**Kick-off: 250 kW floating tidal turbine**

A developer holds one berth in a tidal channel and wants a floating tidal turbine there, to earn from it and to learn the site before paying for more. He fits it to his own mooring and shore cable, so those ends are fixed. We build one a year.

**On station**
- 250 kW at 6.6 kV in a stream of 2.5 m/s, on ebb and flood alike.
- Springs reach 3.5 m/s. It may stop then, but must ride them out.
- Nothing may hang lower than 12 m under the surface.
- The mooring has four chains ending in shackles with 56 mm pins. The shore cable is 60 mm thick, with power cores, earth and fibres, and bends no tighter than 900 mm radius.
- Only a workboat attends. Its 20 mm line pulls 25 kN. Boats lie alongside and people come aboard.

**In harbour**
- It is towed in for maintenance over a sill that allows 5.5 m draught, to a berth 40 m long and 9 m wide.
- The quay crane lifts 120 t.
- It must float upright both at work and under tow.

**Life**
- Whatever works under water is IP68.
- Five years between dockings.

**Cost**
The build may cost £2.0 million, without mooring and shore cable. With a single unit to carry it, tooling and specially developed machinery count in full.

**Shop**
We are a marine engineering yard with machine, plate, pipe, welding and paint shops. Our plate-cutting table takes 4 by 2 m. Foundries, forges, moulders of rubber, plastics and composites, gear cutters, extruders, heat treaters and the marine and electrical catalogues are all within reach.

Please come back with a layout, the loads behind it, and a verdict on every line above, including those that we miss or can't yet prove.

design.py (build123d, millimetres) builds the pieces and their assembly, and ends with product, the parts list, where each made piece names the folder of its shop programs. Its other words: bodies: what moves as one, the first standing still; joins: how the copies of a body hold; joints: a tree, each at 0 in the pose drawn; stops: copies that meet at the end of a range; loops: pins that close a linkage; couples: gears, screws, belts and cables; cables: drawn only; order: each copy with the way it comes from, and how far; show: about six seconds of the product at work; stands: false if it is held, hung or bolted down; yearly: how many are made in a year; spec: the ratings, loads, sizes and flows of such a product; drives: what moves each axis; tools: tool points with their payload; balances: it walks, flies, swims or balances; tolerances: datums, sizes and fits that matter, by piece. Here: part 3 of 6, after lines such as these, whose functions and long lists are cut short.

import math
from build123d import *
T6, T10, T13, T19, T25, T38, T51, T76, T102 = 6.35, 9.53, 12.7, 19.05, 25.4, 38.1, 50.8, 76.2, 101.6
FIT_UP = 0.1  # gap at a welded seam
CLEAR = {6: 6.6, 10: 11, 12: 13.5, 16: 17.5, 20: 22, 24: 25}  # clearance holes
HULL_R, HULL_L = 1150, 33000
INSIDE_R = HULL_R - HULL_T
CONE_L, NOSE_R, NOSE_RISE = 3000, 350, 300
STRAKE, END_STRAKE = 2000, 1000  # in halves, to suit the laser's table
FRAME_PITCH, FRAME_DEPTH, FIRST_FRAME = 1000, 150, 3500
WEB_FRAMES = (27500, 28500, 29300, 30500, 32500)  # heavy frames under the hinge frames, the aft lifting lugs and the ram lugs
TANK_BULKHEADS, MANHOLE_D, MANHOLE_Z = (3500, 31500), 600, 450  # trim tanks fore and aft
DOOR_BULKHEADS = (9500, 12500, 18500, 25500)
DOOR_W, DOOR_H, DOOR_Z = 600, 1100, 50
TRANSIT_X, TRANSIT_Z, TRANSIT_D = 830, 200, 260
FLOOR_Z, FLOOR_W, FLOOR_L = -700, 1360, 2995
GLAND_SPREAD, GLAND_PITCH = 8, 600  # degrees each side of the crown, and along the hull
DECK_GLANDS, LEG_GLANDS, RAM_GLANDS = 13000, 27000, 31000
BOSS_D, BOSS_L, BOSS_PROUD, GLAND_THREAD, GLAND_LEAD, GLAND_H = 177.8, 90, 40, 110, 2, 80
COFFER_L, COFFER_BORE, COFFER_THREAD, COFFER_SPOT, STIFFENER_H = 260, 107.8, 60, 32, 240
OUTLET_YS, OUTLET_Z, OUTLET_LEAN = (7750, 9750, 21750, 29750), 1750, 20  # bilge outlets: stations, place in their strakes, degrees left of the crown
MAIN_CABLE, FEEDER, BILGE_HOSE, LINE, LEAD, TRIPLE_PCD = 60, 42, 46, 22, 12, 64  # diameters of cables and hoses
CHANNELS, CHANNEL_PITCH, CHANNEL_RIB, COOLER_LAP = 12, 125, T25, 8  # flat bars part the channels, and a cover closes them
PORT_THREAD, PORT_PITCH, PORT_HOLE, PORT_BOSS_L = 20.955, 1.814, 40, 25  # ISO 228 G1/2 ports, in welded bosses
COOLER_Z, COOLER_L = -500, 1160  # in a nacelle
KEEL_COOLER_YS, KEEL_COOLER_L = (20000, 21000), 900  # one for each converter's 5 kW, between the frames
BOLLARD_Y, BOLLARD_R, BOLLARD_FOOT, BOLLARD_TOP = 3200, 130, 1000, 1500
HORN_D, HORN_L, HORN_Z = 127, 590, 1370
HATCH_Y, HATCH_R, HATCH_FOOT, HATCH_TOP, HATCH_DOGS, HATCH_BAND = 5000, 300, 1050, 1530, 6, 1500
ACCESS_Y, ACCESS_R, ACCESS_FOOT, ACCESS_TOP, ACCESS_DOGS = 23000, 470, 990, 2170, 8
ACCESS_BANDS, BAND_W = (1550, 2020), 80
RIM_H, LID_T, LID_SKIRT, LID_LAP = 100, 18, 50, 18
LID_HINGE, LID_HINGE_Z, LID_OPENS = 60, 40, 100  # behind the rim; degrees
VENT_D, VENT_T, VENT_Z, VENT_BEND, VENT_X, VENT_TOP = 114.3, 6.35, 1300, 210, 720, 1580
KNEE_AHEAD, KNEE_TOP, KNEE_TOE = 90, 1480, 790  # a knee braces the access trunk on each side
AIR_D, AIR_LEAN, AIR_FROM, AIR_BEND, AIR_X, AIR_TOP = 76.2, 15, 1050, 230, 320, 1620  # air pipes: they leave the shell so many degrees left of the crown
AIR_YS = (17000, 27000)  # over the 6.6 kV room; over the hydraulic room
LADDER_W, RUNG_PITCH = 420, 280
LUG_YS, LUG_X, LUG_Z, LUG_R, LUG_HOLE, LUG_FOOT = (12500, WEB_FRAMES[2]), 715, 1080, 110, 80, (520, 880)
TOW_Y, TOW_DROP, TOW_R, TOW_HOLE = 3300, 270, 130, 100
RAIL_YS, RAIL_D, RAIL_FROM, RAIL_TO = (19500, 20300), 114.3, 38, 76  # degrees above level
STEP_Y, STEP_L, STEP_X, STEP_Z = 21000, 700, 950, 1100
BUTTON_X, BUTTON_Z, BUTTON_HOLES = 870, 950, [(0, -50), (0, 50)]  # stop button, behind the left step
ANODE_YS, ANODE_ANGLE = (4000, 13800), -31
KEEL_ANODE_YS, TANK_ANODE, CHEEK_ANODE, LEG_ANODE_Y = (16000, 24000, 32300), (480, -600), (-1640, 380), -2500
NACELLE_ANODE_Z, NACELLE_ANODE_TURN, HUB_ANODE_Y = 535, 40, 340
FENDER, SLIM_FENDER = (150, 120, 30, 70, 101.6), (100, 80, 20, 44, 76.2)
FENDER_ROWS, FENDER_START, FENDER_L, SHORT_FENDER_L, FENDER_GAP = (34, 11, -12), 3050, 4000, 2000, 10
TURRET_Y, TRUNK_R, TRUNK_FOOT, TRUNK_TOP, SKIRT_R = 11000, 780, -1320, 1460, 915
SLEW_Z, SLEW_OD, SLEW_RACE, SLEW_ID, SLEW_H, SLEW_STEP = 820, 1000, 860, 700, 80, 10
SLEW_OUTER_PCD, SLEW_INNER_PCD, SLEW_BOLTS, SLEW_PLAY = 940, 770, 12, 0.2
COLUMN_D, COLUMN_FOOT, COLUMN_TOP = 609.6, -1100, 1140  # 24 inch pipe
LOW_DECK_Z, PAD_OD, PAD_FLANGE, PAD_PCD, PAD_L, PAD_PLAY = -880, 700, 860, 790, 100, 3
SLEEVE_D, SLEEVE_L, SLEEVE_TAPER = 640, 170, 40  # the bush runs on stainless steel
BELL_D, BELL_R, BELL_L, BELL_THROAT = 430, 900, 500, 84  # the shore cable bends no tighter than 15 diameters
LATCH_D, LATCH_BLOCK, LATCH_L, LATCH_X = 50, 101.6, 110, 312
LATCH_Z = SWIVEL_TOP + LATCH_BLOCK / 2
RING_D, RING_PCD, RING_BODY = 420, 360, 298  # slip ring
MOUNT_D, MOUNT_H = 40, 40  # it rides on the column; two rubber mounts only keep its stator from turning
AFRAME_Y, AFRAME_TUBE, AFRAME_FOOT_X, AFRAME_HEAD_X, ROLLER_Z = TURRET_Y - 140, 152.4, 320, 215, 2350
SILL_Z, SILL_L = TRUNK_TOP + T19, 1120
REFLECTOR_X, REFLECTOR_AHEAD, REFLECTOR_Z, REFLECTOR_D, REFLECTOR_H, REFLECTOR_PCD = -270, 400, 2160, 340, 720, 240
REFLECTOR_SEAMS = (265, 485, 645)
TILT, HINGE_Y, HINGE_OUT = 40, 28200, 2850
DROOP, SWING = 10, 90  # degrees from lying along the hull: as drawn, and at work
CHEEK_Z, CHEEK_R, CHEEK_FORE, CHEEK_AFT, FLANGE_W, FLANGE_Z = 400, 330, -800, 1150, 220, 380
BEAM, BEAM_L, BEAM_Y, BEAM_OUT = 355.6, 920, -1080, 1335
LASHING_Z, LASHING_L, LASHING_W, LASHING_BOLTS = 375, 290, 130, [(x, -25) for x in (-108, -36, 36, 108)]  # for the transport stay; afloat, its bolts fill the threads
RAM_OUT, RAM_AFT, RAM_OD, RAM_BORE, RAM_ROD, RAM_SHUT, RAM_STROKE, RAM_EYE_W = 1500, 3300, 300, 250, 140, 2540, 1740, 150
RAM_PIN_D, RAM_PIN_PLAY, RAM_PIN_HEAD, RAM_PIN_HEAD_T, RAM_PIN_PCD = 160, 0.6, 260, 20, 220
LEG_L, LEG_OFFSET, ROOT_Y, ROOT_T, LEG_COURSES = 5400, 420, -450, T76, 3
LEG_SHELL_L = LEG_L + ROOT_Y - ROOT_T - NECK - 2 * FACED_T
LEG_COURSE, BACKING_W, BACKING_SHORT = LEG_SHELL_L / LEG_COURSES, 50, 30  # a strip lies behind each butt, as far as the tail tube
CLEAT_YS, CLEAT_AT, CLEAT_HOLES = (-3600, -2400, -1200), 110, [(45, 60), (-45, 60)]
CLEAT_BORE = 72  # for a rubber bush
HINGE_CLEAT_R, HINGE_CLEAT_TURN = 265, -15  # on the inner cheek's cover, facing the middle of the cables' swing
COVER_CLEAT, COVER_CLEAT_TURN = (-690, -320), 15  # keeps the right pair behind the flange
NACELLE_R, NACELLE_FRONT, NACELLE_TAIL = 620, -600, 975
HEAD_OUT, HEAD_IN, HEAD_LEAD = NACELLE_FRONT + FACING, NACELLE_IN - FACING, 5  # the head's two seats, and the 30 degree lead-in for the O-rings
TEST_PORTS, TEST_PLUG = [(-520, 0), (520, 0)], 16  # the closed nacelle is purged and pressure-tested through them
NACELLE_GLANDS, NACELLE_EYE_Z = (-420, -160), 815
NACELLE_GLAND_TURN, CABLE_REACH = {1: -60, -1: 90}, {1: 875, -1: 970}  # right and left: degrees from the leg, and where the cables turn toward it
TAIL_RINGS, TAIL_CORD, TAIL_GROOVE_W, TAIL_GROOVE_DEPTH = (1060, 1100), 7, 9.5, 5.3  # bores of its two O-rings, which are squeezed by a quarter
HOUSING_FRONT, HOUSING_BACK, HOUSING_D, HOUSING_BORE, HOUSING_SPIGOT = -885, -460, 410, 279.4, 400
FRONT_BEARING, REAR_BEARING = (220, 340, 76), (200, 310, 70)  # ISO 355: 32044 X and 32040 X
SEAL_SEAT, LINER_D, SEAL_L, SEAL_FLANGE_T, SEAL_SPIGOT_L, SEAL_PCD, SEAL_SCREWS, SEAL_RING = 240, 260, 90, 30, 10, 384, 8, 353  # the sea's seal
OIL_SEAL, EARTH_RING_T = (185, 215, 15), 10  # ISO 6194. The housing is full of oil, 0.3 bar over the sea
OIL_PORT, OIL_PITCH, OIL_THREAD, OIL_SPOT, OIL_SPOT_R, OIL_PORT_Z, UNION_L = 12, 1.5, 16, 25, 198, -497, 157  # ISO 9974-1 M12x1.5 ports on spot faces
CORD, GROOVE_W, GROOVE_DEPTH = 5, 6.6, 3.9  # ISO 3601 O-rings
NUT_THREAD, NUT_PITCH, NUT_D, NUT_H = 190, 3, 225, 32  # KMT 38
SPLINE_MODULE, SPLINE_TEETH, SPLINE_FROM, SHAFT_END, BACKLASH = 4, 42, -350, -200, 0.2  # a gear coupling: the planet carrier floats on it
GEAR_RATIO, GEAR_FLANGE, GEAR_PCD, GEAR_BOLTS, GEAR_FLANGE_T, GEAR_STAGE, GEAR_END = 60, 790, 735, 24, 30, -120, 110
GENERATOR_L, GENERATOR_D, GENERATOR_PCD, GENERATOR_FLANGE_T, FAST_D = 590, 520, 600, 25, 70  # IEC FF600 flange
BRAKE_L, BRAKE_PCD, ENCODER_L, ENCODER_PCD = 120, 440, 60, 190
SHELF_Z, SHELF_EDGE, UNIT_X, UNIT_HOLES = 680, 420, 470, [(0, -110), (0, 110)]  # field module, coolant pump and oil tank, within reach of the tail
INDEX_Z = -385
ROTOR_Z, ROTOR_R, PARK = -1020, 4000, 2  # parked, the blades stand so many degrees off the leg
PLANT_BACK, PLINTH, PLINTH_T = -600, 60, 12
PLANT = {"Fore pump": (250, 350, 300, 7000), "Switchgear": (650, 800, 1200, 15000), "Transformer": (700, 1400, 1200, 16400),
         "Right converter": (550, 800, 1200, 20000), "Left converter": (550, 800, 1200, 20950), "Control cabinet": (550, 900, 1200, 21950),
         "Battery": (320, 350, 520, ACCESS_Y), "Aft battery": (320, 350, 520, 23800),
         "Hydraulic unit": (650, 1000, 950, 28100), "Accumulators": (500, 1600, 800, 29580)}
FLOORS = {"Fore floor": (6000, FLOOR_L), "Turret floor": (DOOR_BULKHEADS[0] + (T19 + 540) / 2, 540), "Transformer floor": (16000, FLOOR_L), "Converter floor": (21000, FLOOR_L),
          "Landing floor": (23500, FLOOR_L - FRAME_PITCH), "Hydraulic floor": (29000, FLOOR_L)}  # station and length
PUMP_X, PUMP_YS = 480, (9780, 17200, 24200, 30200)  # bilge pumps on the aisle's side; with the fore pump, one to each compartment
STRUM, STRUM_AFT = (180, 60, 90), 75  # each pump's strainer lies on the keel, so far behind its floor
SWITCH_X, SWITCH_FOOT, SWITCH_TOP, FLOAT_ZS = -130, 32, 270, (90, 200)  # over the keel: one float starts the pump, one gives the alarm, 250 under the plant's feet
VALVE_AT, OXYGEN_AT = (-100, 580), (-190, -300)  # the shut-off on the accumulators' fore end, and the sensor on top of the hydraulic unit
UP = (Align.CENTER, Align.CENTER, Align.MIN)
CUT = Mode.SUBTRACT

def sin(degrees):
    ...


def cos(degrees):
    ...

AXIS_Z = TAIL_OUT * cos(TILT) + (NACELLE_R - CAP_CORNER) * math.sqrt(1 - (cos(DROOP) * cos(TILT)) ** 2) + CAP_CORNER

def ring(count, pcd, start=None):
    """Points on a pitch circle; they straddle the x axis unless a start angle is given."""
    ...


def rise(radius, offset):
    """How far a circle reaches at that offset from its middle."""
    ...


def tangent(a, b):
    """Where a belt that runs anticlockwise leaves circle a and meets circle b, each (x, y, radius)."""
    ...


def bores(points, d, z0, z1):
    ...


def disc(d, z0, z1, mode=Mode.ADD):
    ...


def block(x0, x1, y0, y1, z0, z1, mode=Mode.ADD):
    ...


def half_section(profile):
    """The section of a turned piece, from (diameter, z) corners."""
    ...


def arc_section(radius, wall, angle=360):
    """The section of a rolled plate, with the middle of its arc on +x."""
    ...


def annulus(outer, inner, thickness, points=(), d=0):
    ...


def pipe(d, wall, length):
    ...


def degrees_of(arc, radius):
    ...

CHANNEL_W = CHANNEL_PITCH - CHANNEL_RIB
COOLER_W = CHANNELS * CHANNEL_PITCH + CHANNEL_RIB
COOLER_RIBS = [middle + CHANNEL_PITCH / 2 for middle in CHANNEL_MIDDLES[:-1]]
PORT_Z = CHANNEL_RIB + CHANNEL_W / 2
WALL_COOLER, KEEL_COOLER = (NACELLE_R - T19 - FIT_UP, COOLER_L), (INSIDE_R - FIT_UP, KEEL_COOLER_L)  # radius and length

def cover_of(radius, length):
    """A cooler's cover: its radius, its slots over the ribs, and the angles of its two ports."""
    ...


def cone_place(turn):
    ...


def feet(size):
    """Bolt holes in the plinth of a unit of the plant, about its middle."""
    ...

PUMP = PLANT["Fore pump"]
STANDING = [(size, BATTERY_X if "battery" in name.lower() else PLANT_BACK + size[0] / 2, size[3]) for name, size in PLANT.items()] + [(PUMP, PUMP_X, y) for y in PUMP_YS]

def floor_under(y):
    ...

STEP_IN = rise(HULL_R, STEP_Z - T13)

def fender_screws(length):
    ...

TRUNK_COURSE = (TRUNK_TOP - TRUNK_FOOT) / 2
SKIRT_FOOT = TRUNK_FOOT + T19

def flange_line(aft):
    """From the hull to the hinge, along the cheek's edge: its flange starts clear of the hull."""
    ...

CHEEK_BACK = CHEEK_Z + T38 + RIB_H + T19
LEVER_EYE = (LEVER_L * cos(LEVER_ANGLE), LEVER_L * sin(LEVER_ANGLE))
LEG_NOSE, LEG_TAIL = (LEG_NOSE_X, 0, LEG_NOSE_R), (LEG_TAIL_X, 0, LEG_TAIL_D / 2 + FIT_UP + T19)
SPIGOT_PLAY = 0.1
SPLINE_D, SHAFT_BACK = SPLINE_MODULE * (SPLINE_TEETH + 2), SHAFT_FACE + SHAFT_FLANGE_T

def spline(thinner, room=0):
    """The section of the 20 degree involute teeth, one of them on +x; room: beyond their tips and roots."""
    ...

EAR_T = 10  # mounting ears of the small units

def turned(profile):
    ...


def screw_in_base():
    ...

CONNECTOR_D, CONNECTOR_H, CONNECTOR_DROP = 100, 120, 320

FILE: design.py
def make_bellmouth():
    """Its mouth lies on z = 0."""
    reach = BELL_THROAT / 2 + BELL_R
    with BuildPart() as part:
        with BuildSketch(Plane.XZ):
            with Locations((reach, BELL_L)):
                Circle(BELL_R)
                Circle(BELL_R - 8, mode=CUT)
            Rectangle(BELL_D / 2, BELL_L, align=Align.MIN, mode=Mode.INTERSECT)
        revolve()
        extrude(arc_section(BELL_D / 2, BELL_D / 2 - reach + rise(BELL_R - 4, BELL_L)), 20)
    return part.part


def make_current_meter():
    with BuildPart() as part:
        screw_in_base()
        revolve(half_section([(0, 35), (120, 35), (120, 260), (160, 290), (160, 340), (90, 370), (0, 370)]))
    return part.part


def make_cable_transit():
    return pipe(TRANSIT_D, 10, 120)


def make_door():
    with BuildPart() as part:
        for grow, height in ((140, 40), (70, 70)):
            with BuildSketch():
                SlotOverall(DOOR_H + grow, DOOR_W + grow, rotation=90)
            extrude(amount=height)
        disc(50, 70, 130)
        block(-180, 180, -15, 15, 110, 130)
    return part.part


def make_manhole():
    with BuildPart() as part:
        disc(MANHOLE_D + 160, 0, 40)
        with Locations((0, 0, 40)):
            with PolarLocations(MANHOLE_D / 2 + 45, 16):
                Cylinder(14, 12, align=UP)  # nuts
            with Locations((0, -200), (0, 200)):
                Cylinder(35, 90, align=UP)  # filling and vent cocks
    return part.part


def about_hinge(radius, d, x0, x1, mode=Mode.ADD):
    """A cylinder on a hatch's hinge, which lies aft of it and along x."""
    with Locations((0, radius + LID_HINGE, 0)):
        about_x(d, x0, x1, LID_HINGE_Z, mode)


def hatch_rim(radius):
    """The balance spring lies in the barrel between the hinge's two lugs."""
    with BuildPart() as part:
        extrude(arc_section(radius, T13), RIM_H)
        for s in (1, -1):
            block(s * 70, s * 100, rise(radius - 4, 70), radius + LID_HINGE, 15, LID_HINGE_Z + 5)
        disc(2 * (radius - T13), 0, RIM_H, CUT)
        about_hinge(radius, 60, -100, 100)
        about_hinge(radius, 30, -135, 135)
    return part.part


def hatch_lid(radius, dogs):
    """The lever on top and the handwheel underneath both work all its dogs."""
    top = RIM_H + LID_T
    with BuildPart() as part:
        disc(2 * (radius + LID_LAP), RIM_H - LID_SKIRT, top)
        for s in (1, -1):
            block(s * 100.1, s * 130, radius - 60, radius + LID_HINGE + 20, RIM_H - LID_SKIRT, top)
            about_hinge(radius, 60, *sorted((s * 100.1, s * 130)))
        with PolarLocations(radius + LID_LAP, dogs, 90 + 180 / dogs):
            with Locations((0, 0, RIM_H - LID_SKIRT)):
                Box(24, 50, LID_SKIRT + LID_T + 12, align=UP)
        disc(2 * (radius + 6), 0, RIM_H, CUT)
        about_hinge(radius, 30.1, -135, 135, CUT)
        disc(50, RIM_H - 70, top + 35)
        block(-15, 15, -150, 150, top + 15, top + 35)
        with Locations((0, 0, RIM_H - 60)):
            Torus(140, 10)
            Box(280, 14, 12)
    return part.part


def make_hatch_rim():
    return hatch_rim(HATCH_R)


def make_hatch_lid():
    return hatch_lid(HATCH_R, HATCH_DOGS)


def make_access_rim():
    return hatch_rim(ACCESS_R)


def make_access_lid():
    return hatch_lid(ACCESS_R, ACCESS_DOGS)


def make_vent_head():
    with BuildPart() as part:
        revolve(half_section([(VENT_D - 2 * VENT_T, 0), (150, 0), (150, 30), (350, 30), (350, 0), (360, 0), (360, 90), (300, 130), (30, 150), (30, 200),
                              (220, 200), (220, 220), (0, 220), (0, 100), (VENT_D - 2 * VENT_T, 100)]))
        bores(ring(4, 120), 70, 200, 220)
        bores(ring(6, 250), 60, 30, 100)
    return part.part


def make_air_head():
    """The air passes under its hood; its float is left out"""
    bore = AIR_D - 2 * VENT_T
    with BuildPart() as part:
        revolve(half_section([(bore, 0), (90, 0), (90, 30), (140, 50), (140, 140), (90, 170), (0, 170), (0, 164), (86, 164), (132, 136), (132, 58),
                              (AIR_D, 58), (AIR_D, 110), (bore, 110)]))
        bores(ring(10, 110), 18, 30, 58)
    return part.part


def make_anode():
    with BuildPart() as part:
        block(-380, 380, -20, 20, 0, 8)
        with BuildSketch(Plane.YZ):
            with Locations((0, 4)):
                RectangleRounded(100, 95, 30, align=(Align.CENTER, Align.MIN))
        extrude(amount=300, both=True)
    return part.part


def make_small_anode():
    with BuildPart() as part:
        block(-130, 130, -15, 15, 0, 5)
        with BuildSketch(Plane.YZ):
            with Locations((0, 2)):
                RectangleRounded(70, 50, 15, align=(Align.CENTER, Align.MIN))
        extrude(amount=100, both=True)
    return part.part


def make_radar_reflector():
    with BuildPart() as part:
        disc(REFLECTOR_D, 0, REFLECTOR_H)
        chamfer(part.edges().filter_by(GeomType.CIRCLE), 15)
        for z in REFLECTOR_SEAMS:
            disc(REFLECTOR_D, z, z + 10, CUT)
            disc(REFLECTOR_D - 10, z, z + 10)
        bores(ring(4, REFLECTOR_PCD), 10, 0, 25)
        disc(20, REFLECTOR_H - 30, REFLECTOR_H, CUT)
    return part.part


def make_lantern():
    return turned([(0, -25), (20, -25), (20, 0), (150, 0), (150, 20), (120, 30), (120, 90), (150, 100), (170, 110), (170, 150), (110, 185), (0, 185)])


def about_x(d, x0, x1, z, mode=Mode.ADD):
    with Locations(Pos(x0, 0, z) * Rot(0, 90, 0)):
        Cylinder(d / 2, x1 - x0, align=UP, mode=mode)


def make_slewing_outer_ring():
    with BuildPart() as part:
        revolve(half_section([(SLEW_RACE, 0), (SLEW_OD, 0), (SLEW_OD, SLEW_H), (SLEW_RACE, SLEW_H), (SLEW_RACE, 65), (SLEW_RACE + 40, 45), (SLEW_RACE, 25)]))
        bores(ring(SLEW_BOLTS, SLEW_OUTER_PCD), CLEAR[20], 0, SLEW_H)
    return part.part


def make_slewing_inner_ring():
    race, top = SLEW_RACE - 0.2, SLEW_H + SLEW_STEP
    with BuildPart() as part:
        revolve(half_section([(SLEW_ID, SLEW_STEP), (race, SLEW_STEP), (race, 25), (race + 40, 45), (race, 65), (race, top), (SLEW_ID, top)]))
        bores(ring(SLEW_BOLTS, SLEW_INNER_PCD), 20, top - 40, top)
    return part.part


PAD_FLANGE_T = 25


def make_turret_bush():
    with BuildPart() as part:
        revolve(half_section([(SLEEVE_D + PAD_PLAY, 20), (SLEEVE_D + PAD_PLAY + 50, 0), (PAD_FLANGE, 0), (PAD_FLANGE, PAD_FLANGE_T), (PAD_OD, PAD_FLANGE_T),
                              (PAD_OD, PAD_L - 3), (PAD_OD - 3, PAD_L), (SLEEVE_D + PAD_PLAY, PAD_L)]))
        bores(ring(8, PAD_PCD), CLEAR[16], 0, PAD_FLANGE_T)
    return part.part


def make_wear_sleeve():
    bore = COLUMN_D + 2 * FIT_UP
    return turned([(bore, 0), (SLEEVE_D, 0), (SLEEVE_D, SLEEVE_L - SLEEVE_TAPER), (bore + 8, SLEEVE_L), (bore, SLEEVE_L)])


RING_H, RING_FOOT, RING_OUTLET = SILL_Z - COLUMN_TOP - T19, 18, 110
RING_ARM = RING_H - MOUNT_H


def make_slip_ring_rotor():
    """Its hollow is the plug for the shore cable's connector."""
    with BuildPart() as part:
        disc(RING_D, 0, RING_FOOT)
        disc(180, RING_FOOT, RING_H)
        disc(156, 0, 38, CUT)
        disc(CONNECTOR_D + 0.2, 0, CONNECTOR_H, CUT)
        bores(ring(4, RING_PCD), CLEAR[12], 0, RING_FOOT)
    return part.part


def make_slip_ring_stator():
    with BuildPart() as part:
        disc(RING_BODY, RING_FOOT + 1, RING_H + 160)
        block(-RING_D / 2, RING_D / 2, -30, 30, RING_ARM - 25, RING_ARM)
        disc(180.2, 0, RING_H + 1, CUT)
        bores(ring(2, RING_PCD, 0), 12, RING_ARM - 25, RING_ARM)
    return part.part


def make_rubber_mount():
    return turned([(0, -20), (12, -20), (12, 0), (MOUNT_D, 0), (MOUNT_D, MOUNT_H), (12, MOUNT_H), (12, MOUNT_H - 20), (0, MOUNT_H - 20)])


RAM_FLOOR, RAM_PISTON, RAM_PORTS = 260, 150, (330, 420, 510)


def ram_eye():
    disc(320, -RAM_EYE_W / 2, RAM_EYE_W / 2)
    disc(RAM_PIN_D, -RAM_EYE_W, RAM_EYE_W, CUT)


def make_ram_barrel():
    """Along x from its eye; the valve block lies on the side away from the hull."""
    with BuildPart() as part:
        block(0, 180, -110, 110, -RAM_EYE_W / 2, RAM_EYE_W / 2)
        about_x(RAM_OD, 170, RAM_SHUT - 240, 0)
        block(270, 570, 120, 260, -90, 90)
        with Locations((0, 180, 0)):
            about_x(40, 570, RAM_SHUT - 330, 0)
        block(RAM_SHUT - 370, RAM_SHUT - 290, 120, 210, -40, 40)
        about_x(RAM_BORE, RAM_FLOOR, RAM_FLOOR + RAM_PISTON + RAM_STROKE, 0, CUT)
        about_x(RAM_ROD + 0.1, RAM_FLOOR, RAM_SHUT, 0, CUT)
        ram_eye()
    return part.part


def make_ram_rod():
    with BuildPart() as part:
        about_x(RAM_ROD, RAM_FLOOR - RAM_SHUT, 0, 0)
        about_x(RAM_BORE - 0.1, RAM_FLOOR - RAM_SHUT, RAM_FLOOR - RAM_SHUT + RAM_PISTON, 0)
        ram_eye()
    return part.part


def race(bearing):
    """Where cone and cup meet, at the large and the small end."""
    bore, od, width = bearing
    return (od - 18, width / 4), (od - 44, width)


def cone_ring(bearing):
    (d0, z0), (d1, z1) = race(bearing)
    return turned([(bearing[0], 0), (bearing[0] + 55, 0), (d0 - 0.1, z0), (d1 + 0.8, z1 - 2), (bearing[0], z1 - 2)])


def cup_ring(bearing):
    (d0, z0), (d1, z1) = race(bearing)
    return turned([(d0, z0), (bearing[1], z0), (bearing[1], z1), (d1, z1)])


def make_front_cone():
    return cone_ring(FRONT_BEARING)


def make_front_cup():
    return cup_ring(FRONT_BEARING)


def make_rear_cone():
    return cone_ring(REAR_BEARING)


def make_rear_cup():
    return cup_ring(REAR_BEARING)


SEAL_FRONT, LINER_END = HOUSING_FRONT - SEAL_L, HOUSING_FRONT + 5


def make_seal_housing():
    """Drawn in the nacelle's frame. It is split, so that its rings are changed with the rotor in place."""
    spigot, z = FRONT_BEARING[1] - SPIGOT_PLAY, HOUSING_FRONT
    with BuildPart() as part:
        revolve(half_section([(LINER_D + 0.1, SEAL_FRONT), (320, SEAL_FRONT), (340, SEAL_FRONT + 10), (340, z - SEAL_FLANGE_T), (HOUSING_D, z - SEAL_FLANGE_T),
                              (HOUSING_D, z), (spigot, z), (spigot, z + SEAL_SPIGOT_L), (326, z + SEAL_SPIGOT_L), (326, z), (LINER_D + 0.1, z)]))
        extrude(Pos(0, 0, z) * arc_section((SEAL_RING + CORD) / 2, GROOVE_W), -GROOVE_DEPTH, mode=CUT)  # the O-ring lies on the outer wall
        bores(ring(SEAL_SCREWS, SEAL_PCD), CLEAR[12], z - SEAL_FLANGE_T, z)
    return part.part


def make_seal_liner():
    return turned([(SEAL_SEAT, SHAFT_BACK), (LINER_D, SHAFT_BACK), (LINER_D, LINER_END), (SEAL_SEAT, LINER_END)])


def make_oil_seal():
    d, od, h = OIL_SEAL
    return turned([(d, 0), (d + 8, 0), (d + 10, h - 3), (od - 8, h - 3), (od - 8, 0), (od, 0), (od, h), (d + 4, h), (d, 4)])


def make_earthing_ring():
    d, od, _ = OIL_SEAL
    return turned([(d, 1), (d + 8, 1), (d + 8, 0), (od, 0), (od, EARTH_RING_T), (d + 8, EARTH_RING_T), (d + 8, 3), (d, 3)])


def o_ring(mean, cord=CORD):
    with BuildPart() as part:
        Torus(mean / 2, cord / 2)
    return part.part


def make_housing_o_ring():
    return o_ring(HOUSING_SPIGOT - SPIGOT_PLAY - 2 * GROOVE_DEPTH + CORD)


def make_cover_o_ring():
    return o_ring(REAR_BEARING[1] - SPIGOT_PLAY - 2 * GROOVE_DEPTH + CORD)


def make_seal_o_ring():
    return o_ring(SEAL_RING)


def make_inner_tail_o_ring():
    return o_ring(TAIL_RINGS[0] + TAIL_CORD, TAIL_CORD)


def make_outer_tail_o_ring():
    return o_ring(TAIL_RINGS[1] + TAIL_CORD, TAIL_CORD)


def hexagon(flats, z0, z1):
    with BuildSketch(Plane.XY.offset(z0), mode=Mode.PRIVATE) as section:
        RegularPolygon(flats / 2, 6, major_radius=False)
    extrude(section.sketch, z1 - z0)


BARB_STUD, BARB_H, STUD_L = 13, 39, 12


def make_hose_barb():
    barbs = [(d, z + up) for z in range(BARB_H - 25, BARB_H, 5) for d, up in ((17.4, 0), (16, 5))]
    with BuildPart() as part:
        revolve(half_section([(0, -BARB_STUD), (PORT_THREAD, -BARB_STUD), (PORT_THREAD, 0), (16, 0), (16, BARB_H - 25), *barbs, (0, BARB_H)]))
        hexagon(26, 0, 8)
        disc(13, -BARB_STUD, BARB_H, CUT)
    return part.part


def make_oil_union():
    """Its collar seals on the spot face; its hexagon and the hose's nipple stand outside the gearbox's bell."""
    with BuildPart() as part:
        disc(OIL_PORT, -STUD_L, 0)
        disc(17, 0, UNION_L - 20)
        hexagon(19, UNION_L - 20, UNION_L - 10)
        disc(14, UNION_L - 10, UNION_L)
        disc(6, -STUD_L, UNION_L, CUT)
    return part.part


def make_test_plug():
    with BuildPart() as part:
        disc(TEST_PLUG, -20, 0)
        disc(28, 0, 6)
        with BuildSketch(Plane.XY.offset(6)):
            RegularPolygon(4, 6, major_radius=False)
        extrude(amount=-7, mode=CUT)
    return part.part


def make_lock_nut():
    with BuildPart() as part:
        add(annulus(NUT_D, NUT_THREAD, NUT_H))
        with PolarLocations(NUT_D / 2, 4):
            Box(16, 18, NUT_H, align=UP, mode=CUT)
    return part.part


GEAR_D, GEAR_BELL, CARRIER_D, FAST_HUB, FAST_KEY = 660, -365, 280, 120, 20
GEAR_WHEELS = (480, -345, -190), (220, -100, -30)  # the first stage's planet carrier and the last stage's sun
GENERATOR_END = GEAR_END + GENERATOR_L
BRAKE_END = GENERATOR_END + BRAKE_L


def make_gearbox_housing():
    """Drawn in the nacelle's frame, like the units behind it. Its bell is centred on the bearing housing, and has a window at each oil port."""
    with BuildPart() as part:
        revolve(half_section([
            (HOUSING_SPIGOT, HEAD_IN), (GEAR_FLANGE, HEAD_IN), (GEAR_FLANGE, HEAD_IN + GEAR_FLANGE_T), (GEAR_D, HEAD_IN + GEAR_FLANGE_T),
            (GEAR_D, GEAR_STAGE - 40), (520, GEAR_STAGE), (520, GEAR_END - 35), (GEAR_D, GEAR_END - 35), (GEAR_D, GEAR_END), (550, GEAR_END), (550, GEAR_END - 8),
            (FAST_HUB + 0.2, GEAR_END - 8), (FAST_HUB + 0.2, GEAR_STAGE), (CARRIER_D + 0.2, GEAR_STAGE), (CARRIER_D + 0.2, GEAR_BELL), (HOUSING_SPIGOT, GEAR_BELL)]))
        bores(ring(GEAR_BOLTS, GEAR_PCD), CLEAR[20], HEAD_IN, HEAD_IN + GEAR_FLANGE_T)
        bores(ring(8, GENERATOR_PCD), 20, GEAR_END - 35, GEAR_END)
        about_x(30, -GEAR_D, 0, INDEX_Z, CUT)
        about_x(44, -GEAR_D, GEAR_D, OIL_PORT_Z, CUT)
        for d, z0, z1 in GEAR_WHEELS:
            disc(d + 0.4, z0 - 0.2, z1 + 0.2, CUT)
    return part.part


def make_gearbox_input():
    with BuildPart() as part:
        disc(CARRIER_D, INDEX_Z - 20, GEAR_STAGE - 1)
        disc(*GEAR_WHEELS[0])
        block(-194, 194, -20, 20, INDEX_Z - 15, INDEX_Z + 15)  # a flag for each blade, which the index sensor sees
        disc(SPLINE_D + 4, INDEX_Z - 20, SPLINE_FROM, CUT)
        extrude(Pos(0, 0, SPLINE_FROM) * spline(-BACKLASH / 2, 0.5), SHAFT_END + 5 - SPLINE_FROM, mode=CUT)
    return part.part


def keyed_bore(z0, z1):
    disc(FAST_D, z0, z1, CUT)
    block(0, FAST_D / 2 + 5, -FAST_KEY / 2, FAST_KEY / 2, z0, z1, CUT)


def make_gearbox_output():
    with BuildPart() as part:
        disc(FAST_HUB, GEAR_STAGE, GEAR_END - 10)
        disc(*GEAR_WHEELS[1])
        keyed_bore(-20, GEAR_END)
    return part.part


TERMINAL_X, TERMINAL_Z = 400, 330


def make_generator_stator():
    with BuildPart() as part:
        disc(549.9, GEAR_END - 6, GEAR_END)
        disc(GEAR_D, GEAR_END, GEAR_END + GENERATOR_FLANGE_T)
        disc(GENERATOR_D, GEAR_END, GENERATOR_END)
        for z in range(GEAR_END + 90, GENERATOR_END - 80, 50):  # turns of the cooling jacket
            disc(GENERATOR_D + 20, z, z + 25)
        block(GENERATOR_D / 2 - 20, TERMINAL_X + 70, -80, 80, TERMINAL_Z, TERMINAL_Z + 260)
        disc(344, GEAR_END + 80, GENERATOR_END - 50, CUT)
        disc(FAST_D + 0.1, GEAR_END - 6, GENERATOR_END, CUT)
        bores(ring(8, GENERATOR_PCD), CLEAR[20], GEAR_END, GEAR_END + GENERATOR_FLANGE_T)
        bores(ring(4, BRAKE_PCD), 12, GENERATOR_END - 28, GENERATOR_END)
    return part.part


def make_generator_rotor():
    with BuildPart() as part:
        disc(FAST_D, -15, BRAKE_END + ENCODER_L)
        disc(340, GEAR_END + 81, GENERATOR_END - 51)
        for z0, z1 in ((-10, GEAR_END - 15), (GENERATOR_END + 5, BRAKE_END - 15), (BRAKE_END + 5, BRAKE_END + 55)):
            block(0, FAST_D / 2 + 4.5, -FAST_KEY / 2, FAST_KEY / 2, z0, z1)
    return part.part


def make_brake_body():
    with BuildPart() as part:
        disc(BRAKE_PCD + 50, GENERATOR_END, BRAKE_END)
        disc(392, GENERATOR_END + 14.8, GENERATOR_END + 50.2, CUT)
        disc(FAST_HUB + 2, GENERATOR_END, BRAKE_END, CUT)
        bores(ring(4, BRAKE_PCD), CLEAR[12], GENERATOR_END, BRAKE_END)
        bores(ring(4, ENCODER_PCD), 6, BRAKE_END - 15, BRAKE_END)
    return part.part


def make_brake_disc():
    with BuildPart() as part:
        disc(390, GENERATOR_END + 15, GENERATOR_END + 50)
        disc(FAST_HUB, GENERATOR_END + 2, BRAKE_END - 10)
        keyed_bore(GENERATOR_END, BRAKE_END)
    return part.part


def make_encoder_body():
    with BuildPart() as part:
        disc(ENCODER_PCD + 30, BRAKE_END, BRAKE_END + EAR_T)
        disc(160, BRAKE_END, BRAKE_END + ENCODER_L)
        disc(110.2, BRAKE_END + 9.8, BRAKE_END + ENCODER_L - 9.8, CUT)
        disc(90.2, BRAKE_END, BRAKE_END + ENCODER_L, CUT)
        bores(ring(4, ENCODER_PCD), CLEAR[6], BRAKE_END, BRAKE_END + EAR_T)
    return part.part


def make_encoder_hub():
    with BuildPart() as part:
        disc(90, BRAKE_END + 2, BRAKE_END + ENCODER_L)
        disc(110, BRAKE_END + 10, BRAKE_END + ENCODER_L - 10)
        keyed_bore(BRAKE_END, BRAKE_END + ENCODER_L)
    return part.part


def make_index_sensor():
    return turned([(0, -130), (30, -130), (30, 0), (42, 0), (42, 12), (30, 12), (30, 40), (0, 40)])


MODULE_H, COOLANT_PUMP_H, OIL_TANK_H = 100, 200, 180


def eared_box(height):
    block(-30, 30, -125, 125, 0, EAR_T)
    block(-50, 50, -90, 90, 0, height)
    bores(UNIT_HOLES, CLEAR[6], 0, EAR_T)


def make_field_module():
    with BuildPart() as part:
        eared_box(MODULE_H)
    return part.part


def make_coolant_pump():
    with BuildPart() as part:
        eared_box(COOLANT_PUMP_H)
        bores([(0, 0)], 50, COOLANT_PUMP_H - 10, COOLANT_PUMP_H)
        disc(40, COOLANT_PUMP_H - 10, COOLANT_PUMP_H)  # filler cap
    return part.part


def make_oil_tank():
    with BuildPart() as part:
        eared_box(OIL_TANK_H)
        disc(30, OIL_TANK_H, OIL_TANK_H + 25)  # level switch
    return part.part

def make_cable_bush():
    return turned([(MAIN_CABLE + 1, 0), (CLEAT_BORE, 0), (CLEAT_BORE, T19), (CLEAT_BORE + 12, T19), (CLEAT_BORE + 12, T19 + 4), (MAIN_CABLE + 1, T19 + 4)])


def make_stop_button():
    with BuildPart() as part:
        block(-15, 15, -62, 62, 0, EAR_T)
        block(-34, 34, -34, 34, 0, 55)
        disc(24, 55, 75)
        disc(40, 75, 90)
        bores(BUTTON_HOLES, CLEAR[6], 0, EAR_T)
    return part.part


def plinth(size):
    block(-size[0] / 2, size[0] / 2, -size[1] / 2 - PLINTH, size[1] / 2 + PLINTH, 0, PLINTH_T)
    bores(feet(size), CLEAR[16], 0, PLINTH_T)


def cabinet(name, louvres=0):
    """Its two doors face +x."""
    x, y, height = PLANT[name][0] / 2, PLANT[name][1] / 2, PLANT[name][2]
    with BuildPart() as part:
        plinth(PLANT[name])
        block(-x, x - 20, -y, y, 0, height)
        for s in (1, -1):
            block(x - 20, x, s * 4, s * (y - 10), 100, height - 10)
            block(x, x + 25, s * 40, s * 65, 560, 720)
            for k in range(louvres):
                block(x - 10, x, s * 100, s * (y - 60), 160 + 50 * k, 185 + 50 * k, CUT)
    return part.part


def make_switchgear():
    return cabinet("Switchgear")


def make_converter():
    return cabinet("Right converter")


def make_control_cabinet():
    return cabinet("Control cabinet", 2)


def make_battery():
    depth, length, height, _ = size = PLANT["Battery"]
    with BuildPart() as part:
        plinth(size)
        block(-depth / 2, depth / 2, -length / 2, length / 2, 0, height)
        for s in (1, -1):
            block(-80, 80, s * 120, s * 140, height, height + 50)  # grips
            block(-60, 60, s * 120, s * 140, height, height + 35, CUT)
    return part.part


def make_transformer():
    return cabinet("Transformer", 7)


OXYGEN_THREAD, OXYGEN_H, VALVE_THREAD, VALVE_L, VALVE_COIL, SOCKET_L = 20, 110, 27, 90, 130, 18


def make_oxygen_sensor():
    return turned([(0, -STUD_L), (OXYGEN_THREAD, -STUD_L), (OXYGEN_THREAD, 0), (70, 0), (70, OXYGEN_H - 30), (40, OXYGEN_H - 20), (40, OXYGEN_H), (0, OXYGEN_H)])


def make_shut_off_valve():
    """Along z from its stud, with its coil toward x. Its spring shuts it."""
    with BuildPart() as part:
        disc(VALVE_THREAD, -STUD_L, 0)
        hexagon(36, 0, 20)
        block(-35, 35, -30, 30, 20, VALVE_L)
        about_x(50, 35, VALVE_COIL, VALVE_L - 35)
        disc(16, -STUD_L, VALVE_L, CUT)
    return part.part


def make_hydraulic_unit():
    depth, length, height, _ = size = PLANT["Hydraulic unit"]
    with BuildPart() as part:
        plinth(size)
        block(-depth / 2, depth / 2, -length / 2, length / 2, 0, 480)  # tank
        block(-depth / 2, -60, -length / 2, length / 2, 480, height)  # valves and starter
        for y in (-240, 240):
            with Locations((130, y, 480)):
                Cylinder(150, height - 500, align=UP)  # motors
        bores([OXYGEN_AT], OXYGEN_THREAD, height - SOCKET_L, height)
    return part.part


VALVE_PORT = Plane((VALVE_AT[0], -PLANT["Accumulators"][1] / 2, VALVE_AT[1]), x_dir=(0, 0, 1), z_dir=(0, -1, 0)).location


def make_accumulators():
    depth, length, height, _ = size = PLANT["Accumulators"]
    with BuildPart() as part:
        plinth(size)
        for y in (-length / 2, length / 2 - 40):
            block(-depth / 2, depth / 2, y, y + 40, 0, height)
        with BuildSketch(Plane.XZ):
            with Locations((0, height / 2)), GridLocations(depth / 2, 250, 2, 3):
                Circle(115)
        extrude(amount=length / 2 - 20, both=True)
        with Locations(VALVE_PORT):
            disc(VALVE_THREAD, -SOCKET_L, 0, CUT)
    return part.part


def make_bilge_pump():
    with BuildPart() as part:
        plinth(PUMP)
        block(-70, 70, -100, 100, 0, PUMP[2] - 40)
        for d, y0, y1 in ((170, -PUMP[1] / 2, 90), (220, 90, PUMP[1] / 2 - 10)):
            with Locations(Pos(0, y0, 130) * Rot(-90, 0, 0)):
                Cylinder(d / 2, y1 - y0, align=UP)
    return part.part


def make_strum_box():
    """Its foot fits the shell. The suction hose enters at one end, and the switch stands on the lug at the other. Its perforations are drawn as slots"""
    width, length, height = STRUM
    with BuildPart() as part:
        Box(width, length, height, align=UP)
        with Locations(Pos(0, 0, INSIDE_R - FIT_UP) * Rot(90, 0, 0)):
            Cylinder(INSIDE_R - FIT_UP, length, mode=Mode.INTERSECT)
        block(3 - width / 2, width / 2 - 3, 3 - length / 2, length / 2 - 3, 7, height - 3, CUT)
        with Locations((0, 0, 10)), GridLocations(16, 0, 10, 1):
            Box(8, length, height / 2, align=UP, mode=CUT)
        with Locations(Pos(width / 2, 0, height / 2) * Rot(0, 90, 0)):
            Cylinder((BILGE_HOSE - 8) / 2, 10, mode=CUT)
        block(SWITCH_X - 20, -width / 2, -15, 15, SWITCH_FOOT - STUD_L, SWITCH_FOOT)
        bores([(SWITCH_X, 0)], 12, 0, SWITCH_FOOT)
    return part.part


def make_bilge_switch():
    """Drawn with the keel at z = 0."""
    with BuildPart() as part:
        disc(12, SWITCH_FOOT - STUD_L, SWITCH_TOP)
        hexagon(19, SWITCH_FOOT, SWITCH_FOOT + 10)
        for z in FLOAT_ZS:
            disc(40, z - 20, z + 20)
        disc(30, SWITCH_TOP - 25, SWITCH_TOP)
    return part.part


# ---------------------------------------------------------------- where everything stands

SIDES = {"right": 1, "left": -1}
FLIP = Rot(180, 0, 0)


def frame(origin, x, z):
    return Plane(origin, x_dir=x, z_dir=z).location


def upright(y, z=0, x=0):
    return Pos(x, y, AXIS_Z + z)


def across(y, t, s=1):
    """A plate of thickness t centred on station y, drawn for the right half; s = -1 turns it over to the left."""
    return frame((0, y + s * t / 2, AXIS_Z), (s, 0, 0), (0, -s, 0))


def on_hull(y, angle, lift=FIT_UP):
    """On the skin at that angle above level: x aft, z outward."""
    return frame(((HULL_R + lift) * cos(angle), y, AXIS_Z + (HULL_R + lift) * sin(angle)), (0, 1, 0), (cos(angle), 0, sin(angle)))


def pair(place, z, t):
    return [place * Pos(0, 0, z), place * Pos(0, 0, -z - t)]


def facing(place, z):
    return [place * Pos(0, 0, z), place * FLIP * Pos(0, 0, z)]


def pattern(place, points, z=0, flip=False):
    return [place * Pos(x, y, z) * (FLIP if flip else Location()) for x, y in points]


def side(s):
    out = Vector(s * sin(TILT), 0, -cos(TILT))
    return frame(Vector(0, HINGE_Y, AXIS_Z) + out * HINGE_OUT, out, out.cross(Vector(0, 1, 0)))


def leg(s):
    return side(s) * Rot(0, 0, DROOP)


def leg_at(s, y):
    return leg(s) * frame((LEG_OFFSET, y, 0), (1, 0, 0), (0, -1, 0))


def cleat(s, y):
    """On the leg's inboard flank."""
    a, b = (Vector(x, s * w) for x, w in tangent(LEG_NOSE, LEG_TAIL))
    way = (b - a).normalized()
    return leg_at(s, y) * frame(a + way * CLEAT_AT, way, (0, 0, -s)) * Pos(0, 0, -T19 / 2)


def on_cover(s, place):
    """A cleat on the inner cheek's cover; z points along the cables to the keel."""
    return side(s) * place * frame((T19 / 2, 0, -s * CHEEK_BACK), (0, s, 0), (-1, 0, 0))


def hinge_cleat(s):
    return on_cover(s, Rot(0, 0, HINGE_CLEAT_TURN) * Pos(HINGE_CLEAT_R, 0))


RIGHT_CLEAT = on_cover(1, Pos(*COVER_CLEAT) * Rot(0, 0, COVER_CLEAT_TURN))


def nacelle(s, z=0):
    return leg(s) * frame((LEG_OFFSET + z, -LEG_L, 0), (0, 1, 0), (1, 0, 0))


def inboard(s, z=0):
    """The nacelle's frame with x toward the generator's terminals."""
    return nacelle(s, z) * Rot(0, 0, -90 * s)


def toward_glands(s, z=0):
    return nacelle(s, z) * Rot(0, 0, NACELLE_GLAND_TURN[s])


def shelves(s):
    """Of the coolant pump, the field module and the oil tank."""
    return [nacelle(s, SHELF_Z) * Rot(0, 0, turn) for turn in (0, 180, 90 * s)]


def leg_flank(s, y, hand):
    """On a flat flank of the leg, x along the leg and z outward; hand: the side in the leg's section."""
    a, b = (Vector(x, hand * w) for x, w in tangent(LEG_NOSE, LEG_TAIL))
    way = (b - a).normalized()
    return leg_at(s, y) * frame((a + b) / 2, (0, 0, 1), Vector(way.Y, -way.X) * hand)


def rotor(s, z=0):
    return nacelle(s, z) * Rot(0, 0, s * PARK)


def blades(s):
    return [rotor(s, ROTOR_Z) * Rot(0, 0, turn) for turn in (0, 180)]


def on_blades(s, radius):
    return [b * Plane.YZ.offset(radius).location for b in blades(s)]


RAM_BASE = Vector(RAM_OUT - HINGE_OUT, RAM_AFT)


def ram_line(swing):
    return Vector(LEVER_EYE).rotate(Axis.Z, swing) - RAM_BASE


def ram(s, x=0):
    line = ram_line(DROOP)
    return side(s) * Pos(RAM_BASE) * Rot(0, 0, math.degrees(math.atan2(line.Y, line.X))) * Pos(x, 0, 0)


RAM_L = ram_line(DROOP).length


def ram_eyes(s):
    return [ram(s), ram(s, RAM_L)]


def outboard(s):
    return Location() if s > 0 else FLIP


def flanges(s, aft):
    a, b = flange_line(aft)
    way, hand = (b - a).normalized(), -1 if aft else 1
    return [side(s) * frame((a.X, a.Y, hand * z), way, Vector(way.Y, -way.X) * hand) for z in (FLANGE_Z, -FLANGE_Z - FLANGE_W)][::hand]


def cooler(name, places, radius, length):
    """Its pieces. The ribs touch the two ends in turn."""
    bar = lambda arc, z: Rot(0, 0, degrees_of(arc, radius - T6 / 2)) * Pos(rise(radius, CHANNEL_RIB / 2) - T6 / 2, 0, z)
    parts = {"end": [Location(), Pos(0, 0, length - CHANNEL_RIB)], "side": [bar(k * (COOLER_W - CHANNEL_RIB) / 2, CHANNEL_RIB) for k in (-1, 1)],
             "rib": [bar(arc, CHANNEL_RIB + k % 2 * CHANNEL_W) for k, arc in enumerate(COOLER_RIBS)], "cover": [Location()]}
    return {f"{name} cooler {part}": [place * local for place in places for local in spots] for part, spots in parts.items()}


def ports_of(places, radius, length):
    """The sealing faces of the coolers' bosses, which stop short of the channel: z inward, x along the cooler."""
    cover, _, angles = cover_of(radius, length)
    return [place * Rot(0, 0, a) * Pos(rise(cover, PORT_HOLE / 2) - PORT_BOSS_L, 0, PORT_Z) * Rot(0, -90, 0) for place in places for a in angles]


def both(places):
    """The copies of the right side, then those of the left."""
    found = [places(s) for s in SIDES.values()]
    return found[0] + found[1] if isinstance(found[0], list) else found


SEAMS = [CONE_L, *range(CONE_L + END_STRAKE, HULL_L, STRAKE), HULL_L]
OPENED = {(BOLLARD_Y, 1): "Bollard shell", (HATCH_Y, 1): "Hatch shell", (TURRET_Y, 1): "Turret shell", (TURRET_Y, -1): "Turret shell",
          (DECK_GLANDS, 1): "Gland shell", (ACCESS_Y, 1): "Access shell", (LEG_GLANDS, -1): "Gland shell", (RAM_GLANDS, -1): "Gland shell",
          **{(y, 1): "Outlet shell" for y in OUTLET_YS}, **{(y, 1): "Vent shell" for y in AIR_YS}}
PLACES, SHELLS = {}, {1: [], -1: []}  # SHELLS: the upper and the lower halves from bow to stern
for half in (-1, 1):
    for fore, aft in zip(SEAMS, SEAMS[1:]):
        kind = next((n for (y, h), n in OPENED.items() if h == half and fore < y < aft), "Shell" if aft - fore == STRAKE else "End shell")
        PLACES.setdefault(kind, []).append(frame((0, fore, AXIS_Z), (0, 0, half), (0, 1, 0)))
        SHELLS[half].append(f"{kind}-{len(PLACES[kind])}")

RING_FRAMES = [y for y in range(FIRST_FRAME, HULL_L, FRAME_PITCH)
               if all(abs(y - other) > FRAME_PITCH / 2 for other in TANK_BULKHEADS + DOOR_BULKHEADS + WEB_FRAMES) and abs(y - TURRET_Y) > TRUNK_R]
HULL_GLANDS = [(y + k * GLAND_PITCH / 2, half * (90 - s * GLAND_SPREAD)) for y, half in ((DECK_GLANDS, 1), (LEG_GLANDS, -1), (RAM_GLANDS, -1)) for k in (-1, 1) for s in (1, -1)]
HULL_GLANDS += [(y, 90 + OUTLET_LEAN) for y in OUTLET_YS]
PUMP_BOSSES = (12, 13, 2, 14, 15)  # each pump's outlet, from bow to stern
TURRET = upright(TURRET_Y)
TABLE_Z = COLUMN_FOOT - T76
HULL_BOSSES = [on_hull(y, angle, BOSS_PROUD) for y, angle in HULL_GLANDS]
DECK_BOSSES, KEEL_BOSSES = HULL_BOSSES[:4] + HULL_BOSSES[12:], HULL_BOSSES[4:12]
COFFERDAMS = [boss * Rot(0, 0, 180 * (k // 2)) for k, boss in enumerate(KEEL_BOSSES)]  # their plugs face the middle of the strake
INNER_GLANDS = [boss * Pos(0, 0, -COFFER_L) * FLIP for boss in KEEL_BOSSES]
NACELLE_BOSSES = both(lambda s: [toward_glands(s, z) * Pos(NACELLE_R + BOSS_PROUD, 0, 0) * Rot(0, 90, 0) for z in NACELLE_GLANDS])
CAP = TURRET * Pos(0, 0, COLUMN_TOP + T19)
LASHINGS = both(lambda s: side(s) * frame((BEAM_OUT - HINGE_OUT, BEAM_Y - BEAM / 2, s * LASHING_Z), (s, 0, 0), (0, -1, 0)))
WALL_COOLERS = both(lambda s: nacelle(s, COOLER_Z) * Rot(0, 0, 180))
KEEL_COOLERS = [frame((0, y - KEEL_COOLER_L / 2, AXIS_Z), (0, 0, -1), (0, 1, 0)) for y in KEEL_COOLER_YS]
WALL_PORTS, KEEL_PORTS = ports_of(WALL_COOLERS, *WALL_COOLER), ports_of(KEEL_COOLERS, *KEEL_COOLER)
LATCHES = [TURRET * Rot(0, 0, turn) * Pos(LATCH_X, 0, LATCH_Z) for turn in range(0, 360, 90)]
LIDS = {"Hatch": (upright(HATCH_Y, HATCH_TOP), HATCH_R), "Access": (upright(ACCESS_Y, ACCESS_TOP), ACCESS_R)}
REFLECTOR = upright(AFRAME_Y - REFLECTOR_AHEAD, REFLECTOR_Z, REFLECTOR_X)
STEP_BRACKETS = both(lambda s: [across(STEP_Y + k * (STEP_L / 2 - 30), T13, s) for k in (-1, 1)])
BUTTON = STEP_BRACKETS[-1] * Pos(BUTTON_X, BUTTON_Z, T13)
BUSH_Z = LOW_DECK_Z - T76 - PAD_FLANGE_T
FENDER_RUNS = {  # station and row of each length
    "Slim fender": [(FENDER_START + k * (FENDER_L + FENDER_GAP), FENDER_ROWS[0]) for k in range(3)],
    "Fender": [(FENDER_START + k * (FENDER_L + FENDER_GAP), row) for row, count in zip(FENDER_ROWS[1:], (3, 2)) for k in range(count)],
    "Short fender": [(FENDER_START + 3 * FENDER_L + 2 * FENDER_GAP - SHORT_FENDER_L, FENDER_ROWS[2])]}
LEG_FOOT_Y = ROOT_Y - ROOT_T - LEG_SHELL_L
BACKING_ZS = [0, *(k * LEG_COURSE - BACKING_W / 2 for k in range(1, LEG_COURSES)), LEG_SHELL_L - BACKING_W]

for kind, runs in FENDER_RUNS.items():
    PLACES[f"{kind} bar"] = both(lambda s: [on_hull(y, 90 - s * (90 - row)) for y, row in runs])
    PLACES[kind] = [p * Pos(0, 0, T25) for p in PLACES[f"{kind} bar"]]
PLACES |= {f"{kind} {part}": [place] for kind, (place, _) in LIDS.items() for part in ("rim", "lid")}
PLACES |= {name: [upright(y, FLOOR_Z)] for name, (y, _) in FLOORS.items()}
UNITS = [upright(y, FLOOR_Z + T19, x) for _, x, y in STANDING]
for name, place in zip([*PLANT, *["pump"] * len(PUMP_YS)], UNITS):
    PLACES.setdefault("Bilge pump" if "pump" in name else "Converter" if "converter" in name else "Battery" if "battery" in name else name, []).append(place)
STRUMS = [upright(y + length / 2 + STRUM_AFT, FIT_UP - INSIDE_R) * Rot(0, 0, 180 * (pump.position.X < 0))
          for pump in PLACES["Bilge pump"] for y, length in [FLOORS[floor_under(pump.position.Y)]]]

PLACES |= {
    # hull
    "Upper cone plate": [cone_place(0)], "Right cone plate": [cone_place(90)], "Lower cone plate": [cone_place(180)], "Left cone plate": [cone_place(270)],
    "Nose plate": [Pos(0, 0, NOSE_RISE) * across(T19 / 2, T19)],
    "Ring frame": both(lambda s: [across(y, T19, s) for y in RING_FRAMES]),
    "Web frame": both(lambda s: [across(y, T76, s) for y in WEB_FRAMES]),
    "Tank bulkhead": both(lambda s: [across(y, T19, s) for y in TANK_BULKHEADS]),
    "Manhole": [across(y, T19, s) * Pos(0, MANHOLE_Z, T19) for y, s in zip(TANK_BULKHEADS, (-1, 1))],
    "Transom": both(lambda s: across(HULL_L - T19 / 2, T19, s)),
    "Door bulkhead": both(lambda s: [across(y, T19, s) for y in DOOR_BULKHEADS]),
    "Cable transit": both(lambda s: [across(y, 120, s) * Pos(TRANSIT_X, TRANSIT_Z, 0) for y in DOOR_BULKHEADS]),
    "Door": [across(y, T19) * Pos(0, DOOR_Z, T19) for y in DOOR_BULKHEADS],
    "Plant bolt": [p for place, (size, _, _) in zip(UNITS, STANDING) for p in pattern(place, feet(size), PLINTH_T)],
    "Shut-off valve": [PLACES["Accumulators"][0] * VALVE_PORT],
    "Oxygen sensor": [PLACES["Hydraulic unit"][0] * Pos(*OXYGEN_AT, PLANT["Hydraulic unit"][2])],
    "Gland boss": [*DECK_BOSSES, *NACELLE_BOSSES, CAP],
    "Cofferdam": COFFERDAMS,
    "Gland": [*NACELLE_BOSSES, *INNER_GLANDS[:4], HULL_BOSSES[1]],
    "Triple gland": [HULL_BOSSES[0], HULL_BOSSES[3], *INNER_GLANDS[4:]],
    "Control penetrator": KEEL_BOSSES[:2], "Power penetrator": KEEL_BOSSES[2:4],
    "Hose bulkhead": KEEL_BOSSES[4:6],
    "Current meter": KEEL_BOSSES[6:],
    "Bilge outlet": [HULL_BOSSES[k] for k in PUMP_BOSSES],
    "Strum box": STRUMS, "Bilge switch": [strum * Pos(SWITCH_X, 0, 0) for strum in STRUMS],
    **cooler("Keel", KEEL_COOLERS, *KEEL_COOLER),
    "Port boss": WALL_PORTS + KEEL_PORTS, "Hose barb": WALL_PORTS + KEEL_PORTS,
    # deck
    "Bollard post": [upright(BOLLARD_Y, BOLLARD_FOOT) * Rot(0, 0, -90)],
    "Bollard cap": [upright(BOLLARD_Y, BOLLARD_TOP - T13)],
    "Bollard horn": [upright(BOLLARD_Y, HORN_Z, -HORN_L / 2) * Rot(0, 90, 0)],
    "Hatch coaming": [upright(HATCH_Y, HATCH_FOOT)],
    "Hatch band": [upright(HATCH_Y, HATCH_BAND)],
    "Access trunk": [upright(ACCESS_Y, ACCESS_FOOT)],
    "Access band": [upright(ACCESS_Y, z) for z in ACCESS_BANDS],
    "Handle": [place * Pos(s * (radius - 130), 0, RIM_H + LID_T) * Rot(0, 0, 90 - 40 * s) for place, radius in LIDS.values() for s in (1, -1)],
    "Vent pipe": [upright(ACCESS_Y, VENT_Z)],
    "Vent head": [upright(ACCESS_Y, VENT_TOP, VENT_X)],
    "Air pipe": [upright(y) for y in AIR_YS],
    "Air head": [upright(y, AIR_TOP, -AIR_X) for y in AIR_YS],
    "Trunk knee": both(lambda s: across(ACCESS_Y - KNEE_AHEAD, T13, s)),
    **{name: [upright(y + rise(radius - T13 - FIT_UP, LADDER_W / 2), FLOOR_Z + T19) * Rot(90, 0, 0)]
       for name, y, radius in (("Ladder", ACCESS_Y, ACCESS_R), ("Fore ladder", HATCH_Y, HATCH_R))},
    "Stop button": [BUTTON],
    "Lifting lug": both(lambda s: [across(y, T51, s) for y in LUG_YS]),
    "Tow eye": [frame((T76 / 2, TOW_Y, AXIS_Z - HULL_R - FIT_UP), (0, 1, 0), (-1, 0, 0))],
    "Boarding rail": both(lambda s: [across(y, 0, s) * Rot(0, 0, RAIL_FROM) for y in RAIL_YS]),
    "Step plate": both(lambda s: upright(STEP_Y, STEP_Z - T13 + FIT_UP) * Rot(0, 0, 90 - 90 * s) * Pos(STEP_IN, -STEP_L / 2, 0)),
    "Step bracket": STEP_BRACKETS,
    "Anode": both(lambda s: [leg_flank(s, LEG_ANODE_Y, -s),
                             nacelle(s, NACELLE_ANODE_Z) * Rot(0, 0, s * NACELLE_ANODE_TURN) * frame((NACELLE_R + FIT_UP, 0, 0), (0, 0, 1), (1, 0, 0))])
    + both(lambda s: [side(s) * frame((*CHEEK_ANODE, k * (CHEEK_Z + T38)), (0, 1, 0), (0, 0, k)) for k in (1, -1)])
    + [across(y, T19, s) * Pos(*TANK_ANODE, T19) for y, s in zip(TANK_BULKHEADS, (1, -1))]
    + both(lambda s: [on_hull(y, 90 - s * (90 - ANODE_ANGLE)) for y in ANODE_YS]) + [on_hull(y, -90) for y in KEEL_ANODE_YS],
    "Fender screw": [p for kind, length in (("Fender", FENDER_L), ("Short fender", SHORT_FENDER_L)) for place in PLACES[kind]
                     for p in pattern(place, [(x, 0) for x in fender_screws(length)], FENDER[2] + T6)],
    "Slim fender screw": [p for place in PLACES["Slim fender"] for p in pattern(place, [(x, 0) for x in fender_screws(FENDER_L)], SLIM_FENDER[2] + T6)],
    "Fender strip": [p * Pos(0, 0, profile[2]) for kind, profile in (("Fender", FENDER), ("Slim fender", SLIM_FENDER)) for p in PLACES[kind]],
    "Short fender strip": [p * Pos(0, 0, FENDER[2]) for p in PLACES["Short fender"]],
    # turret
    "Trunk plate": [TURRET * Pos(0, 0, TRUNK_FOOT + TRUNK_COURSE) * Rot(flip, 0, turn) for flip in (180, 0) for turn in (0, 180)],
    "Skirt side": [TURRET * Pos(0, 0, SKIRT_FOOT) * Rot(0, 0, turn) for turn in (0, 180)],
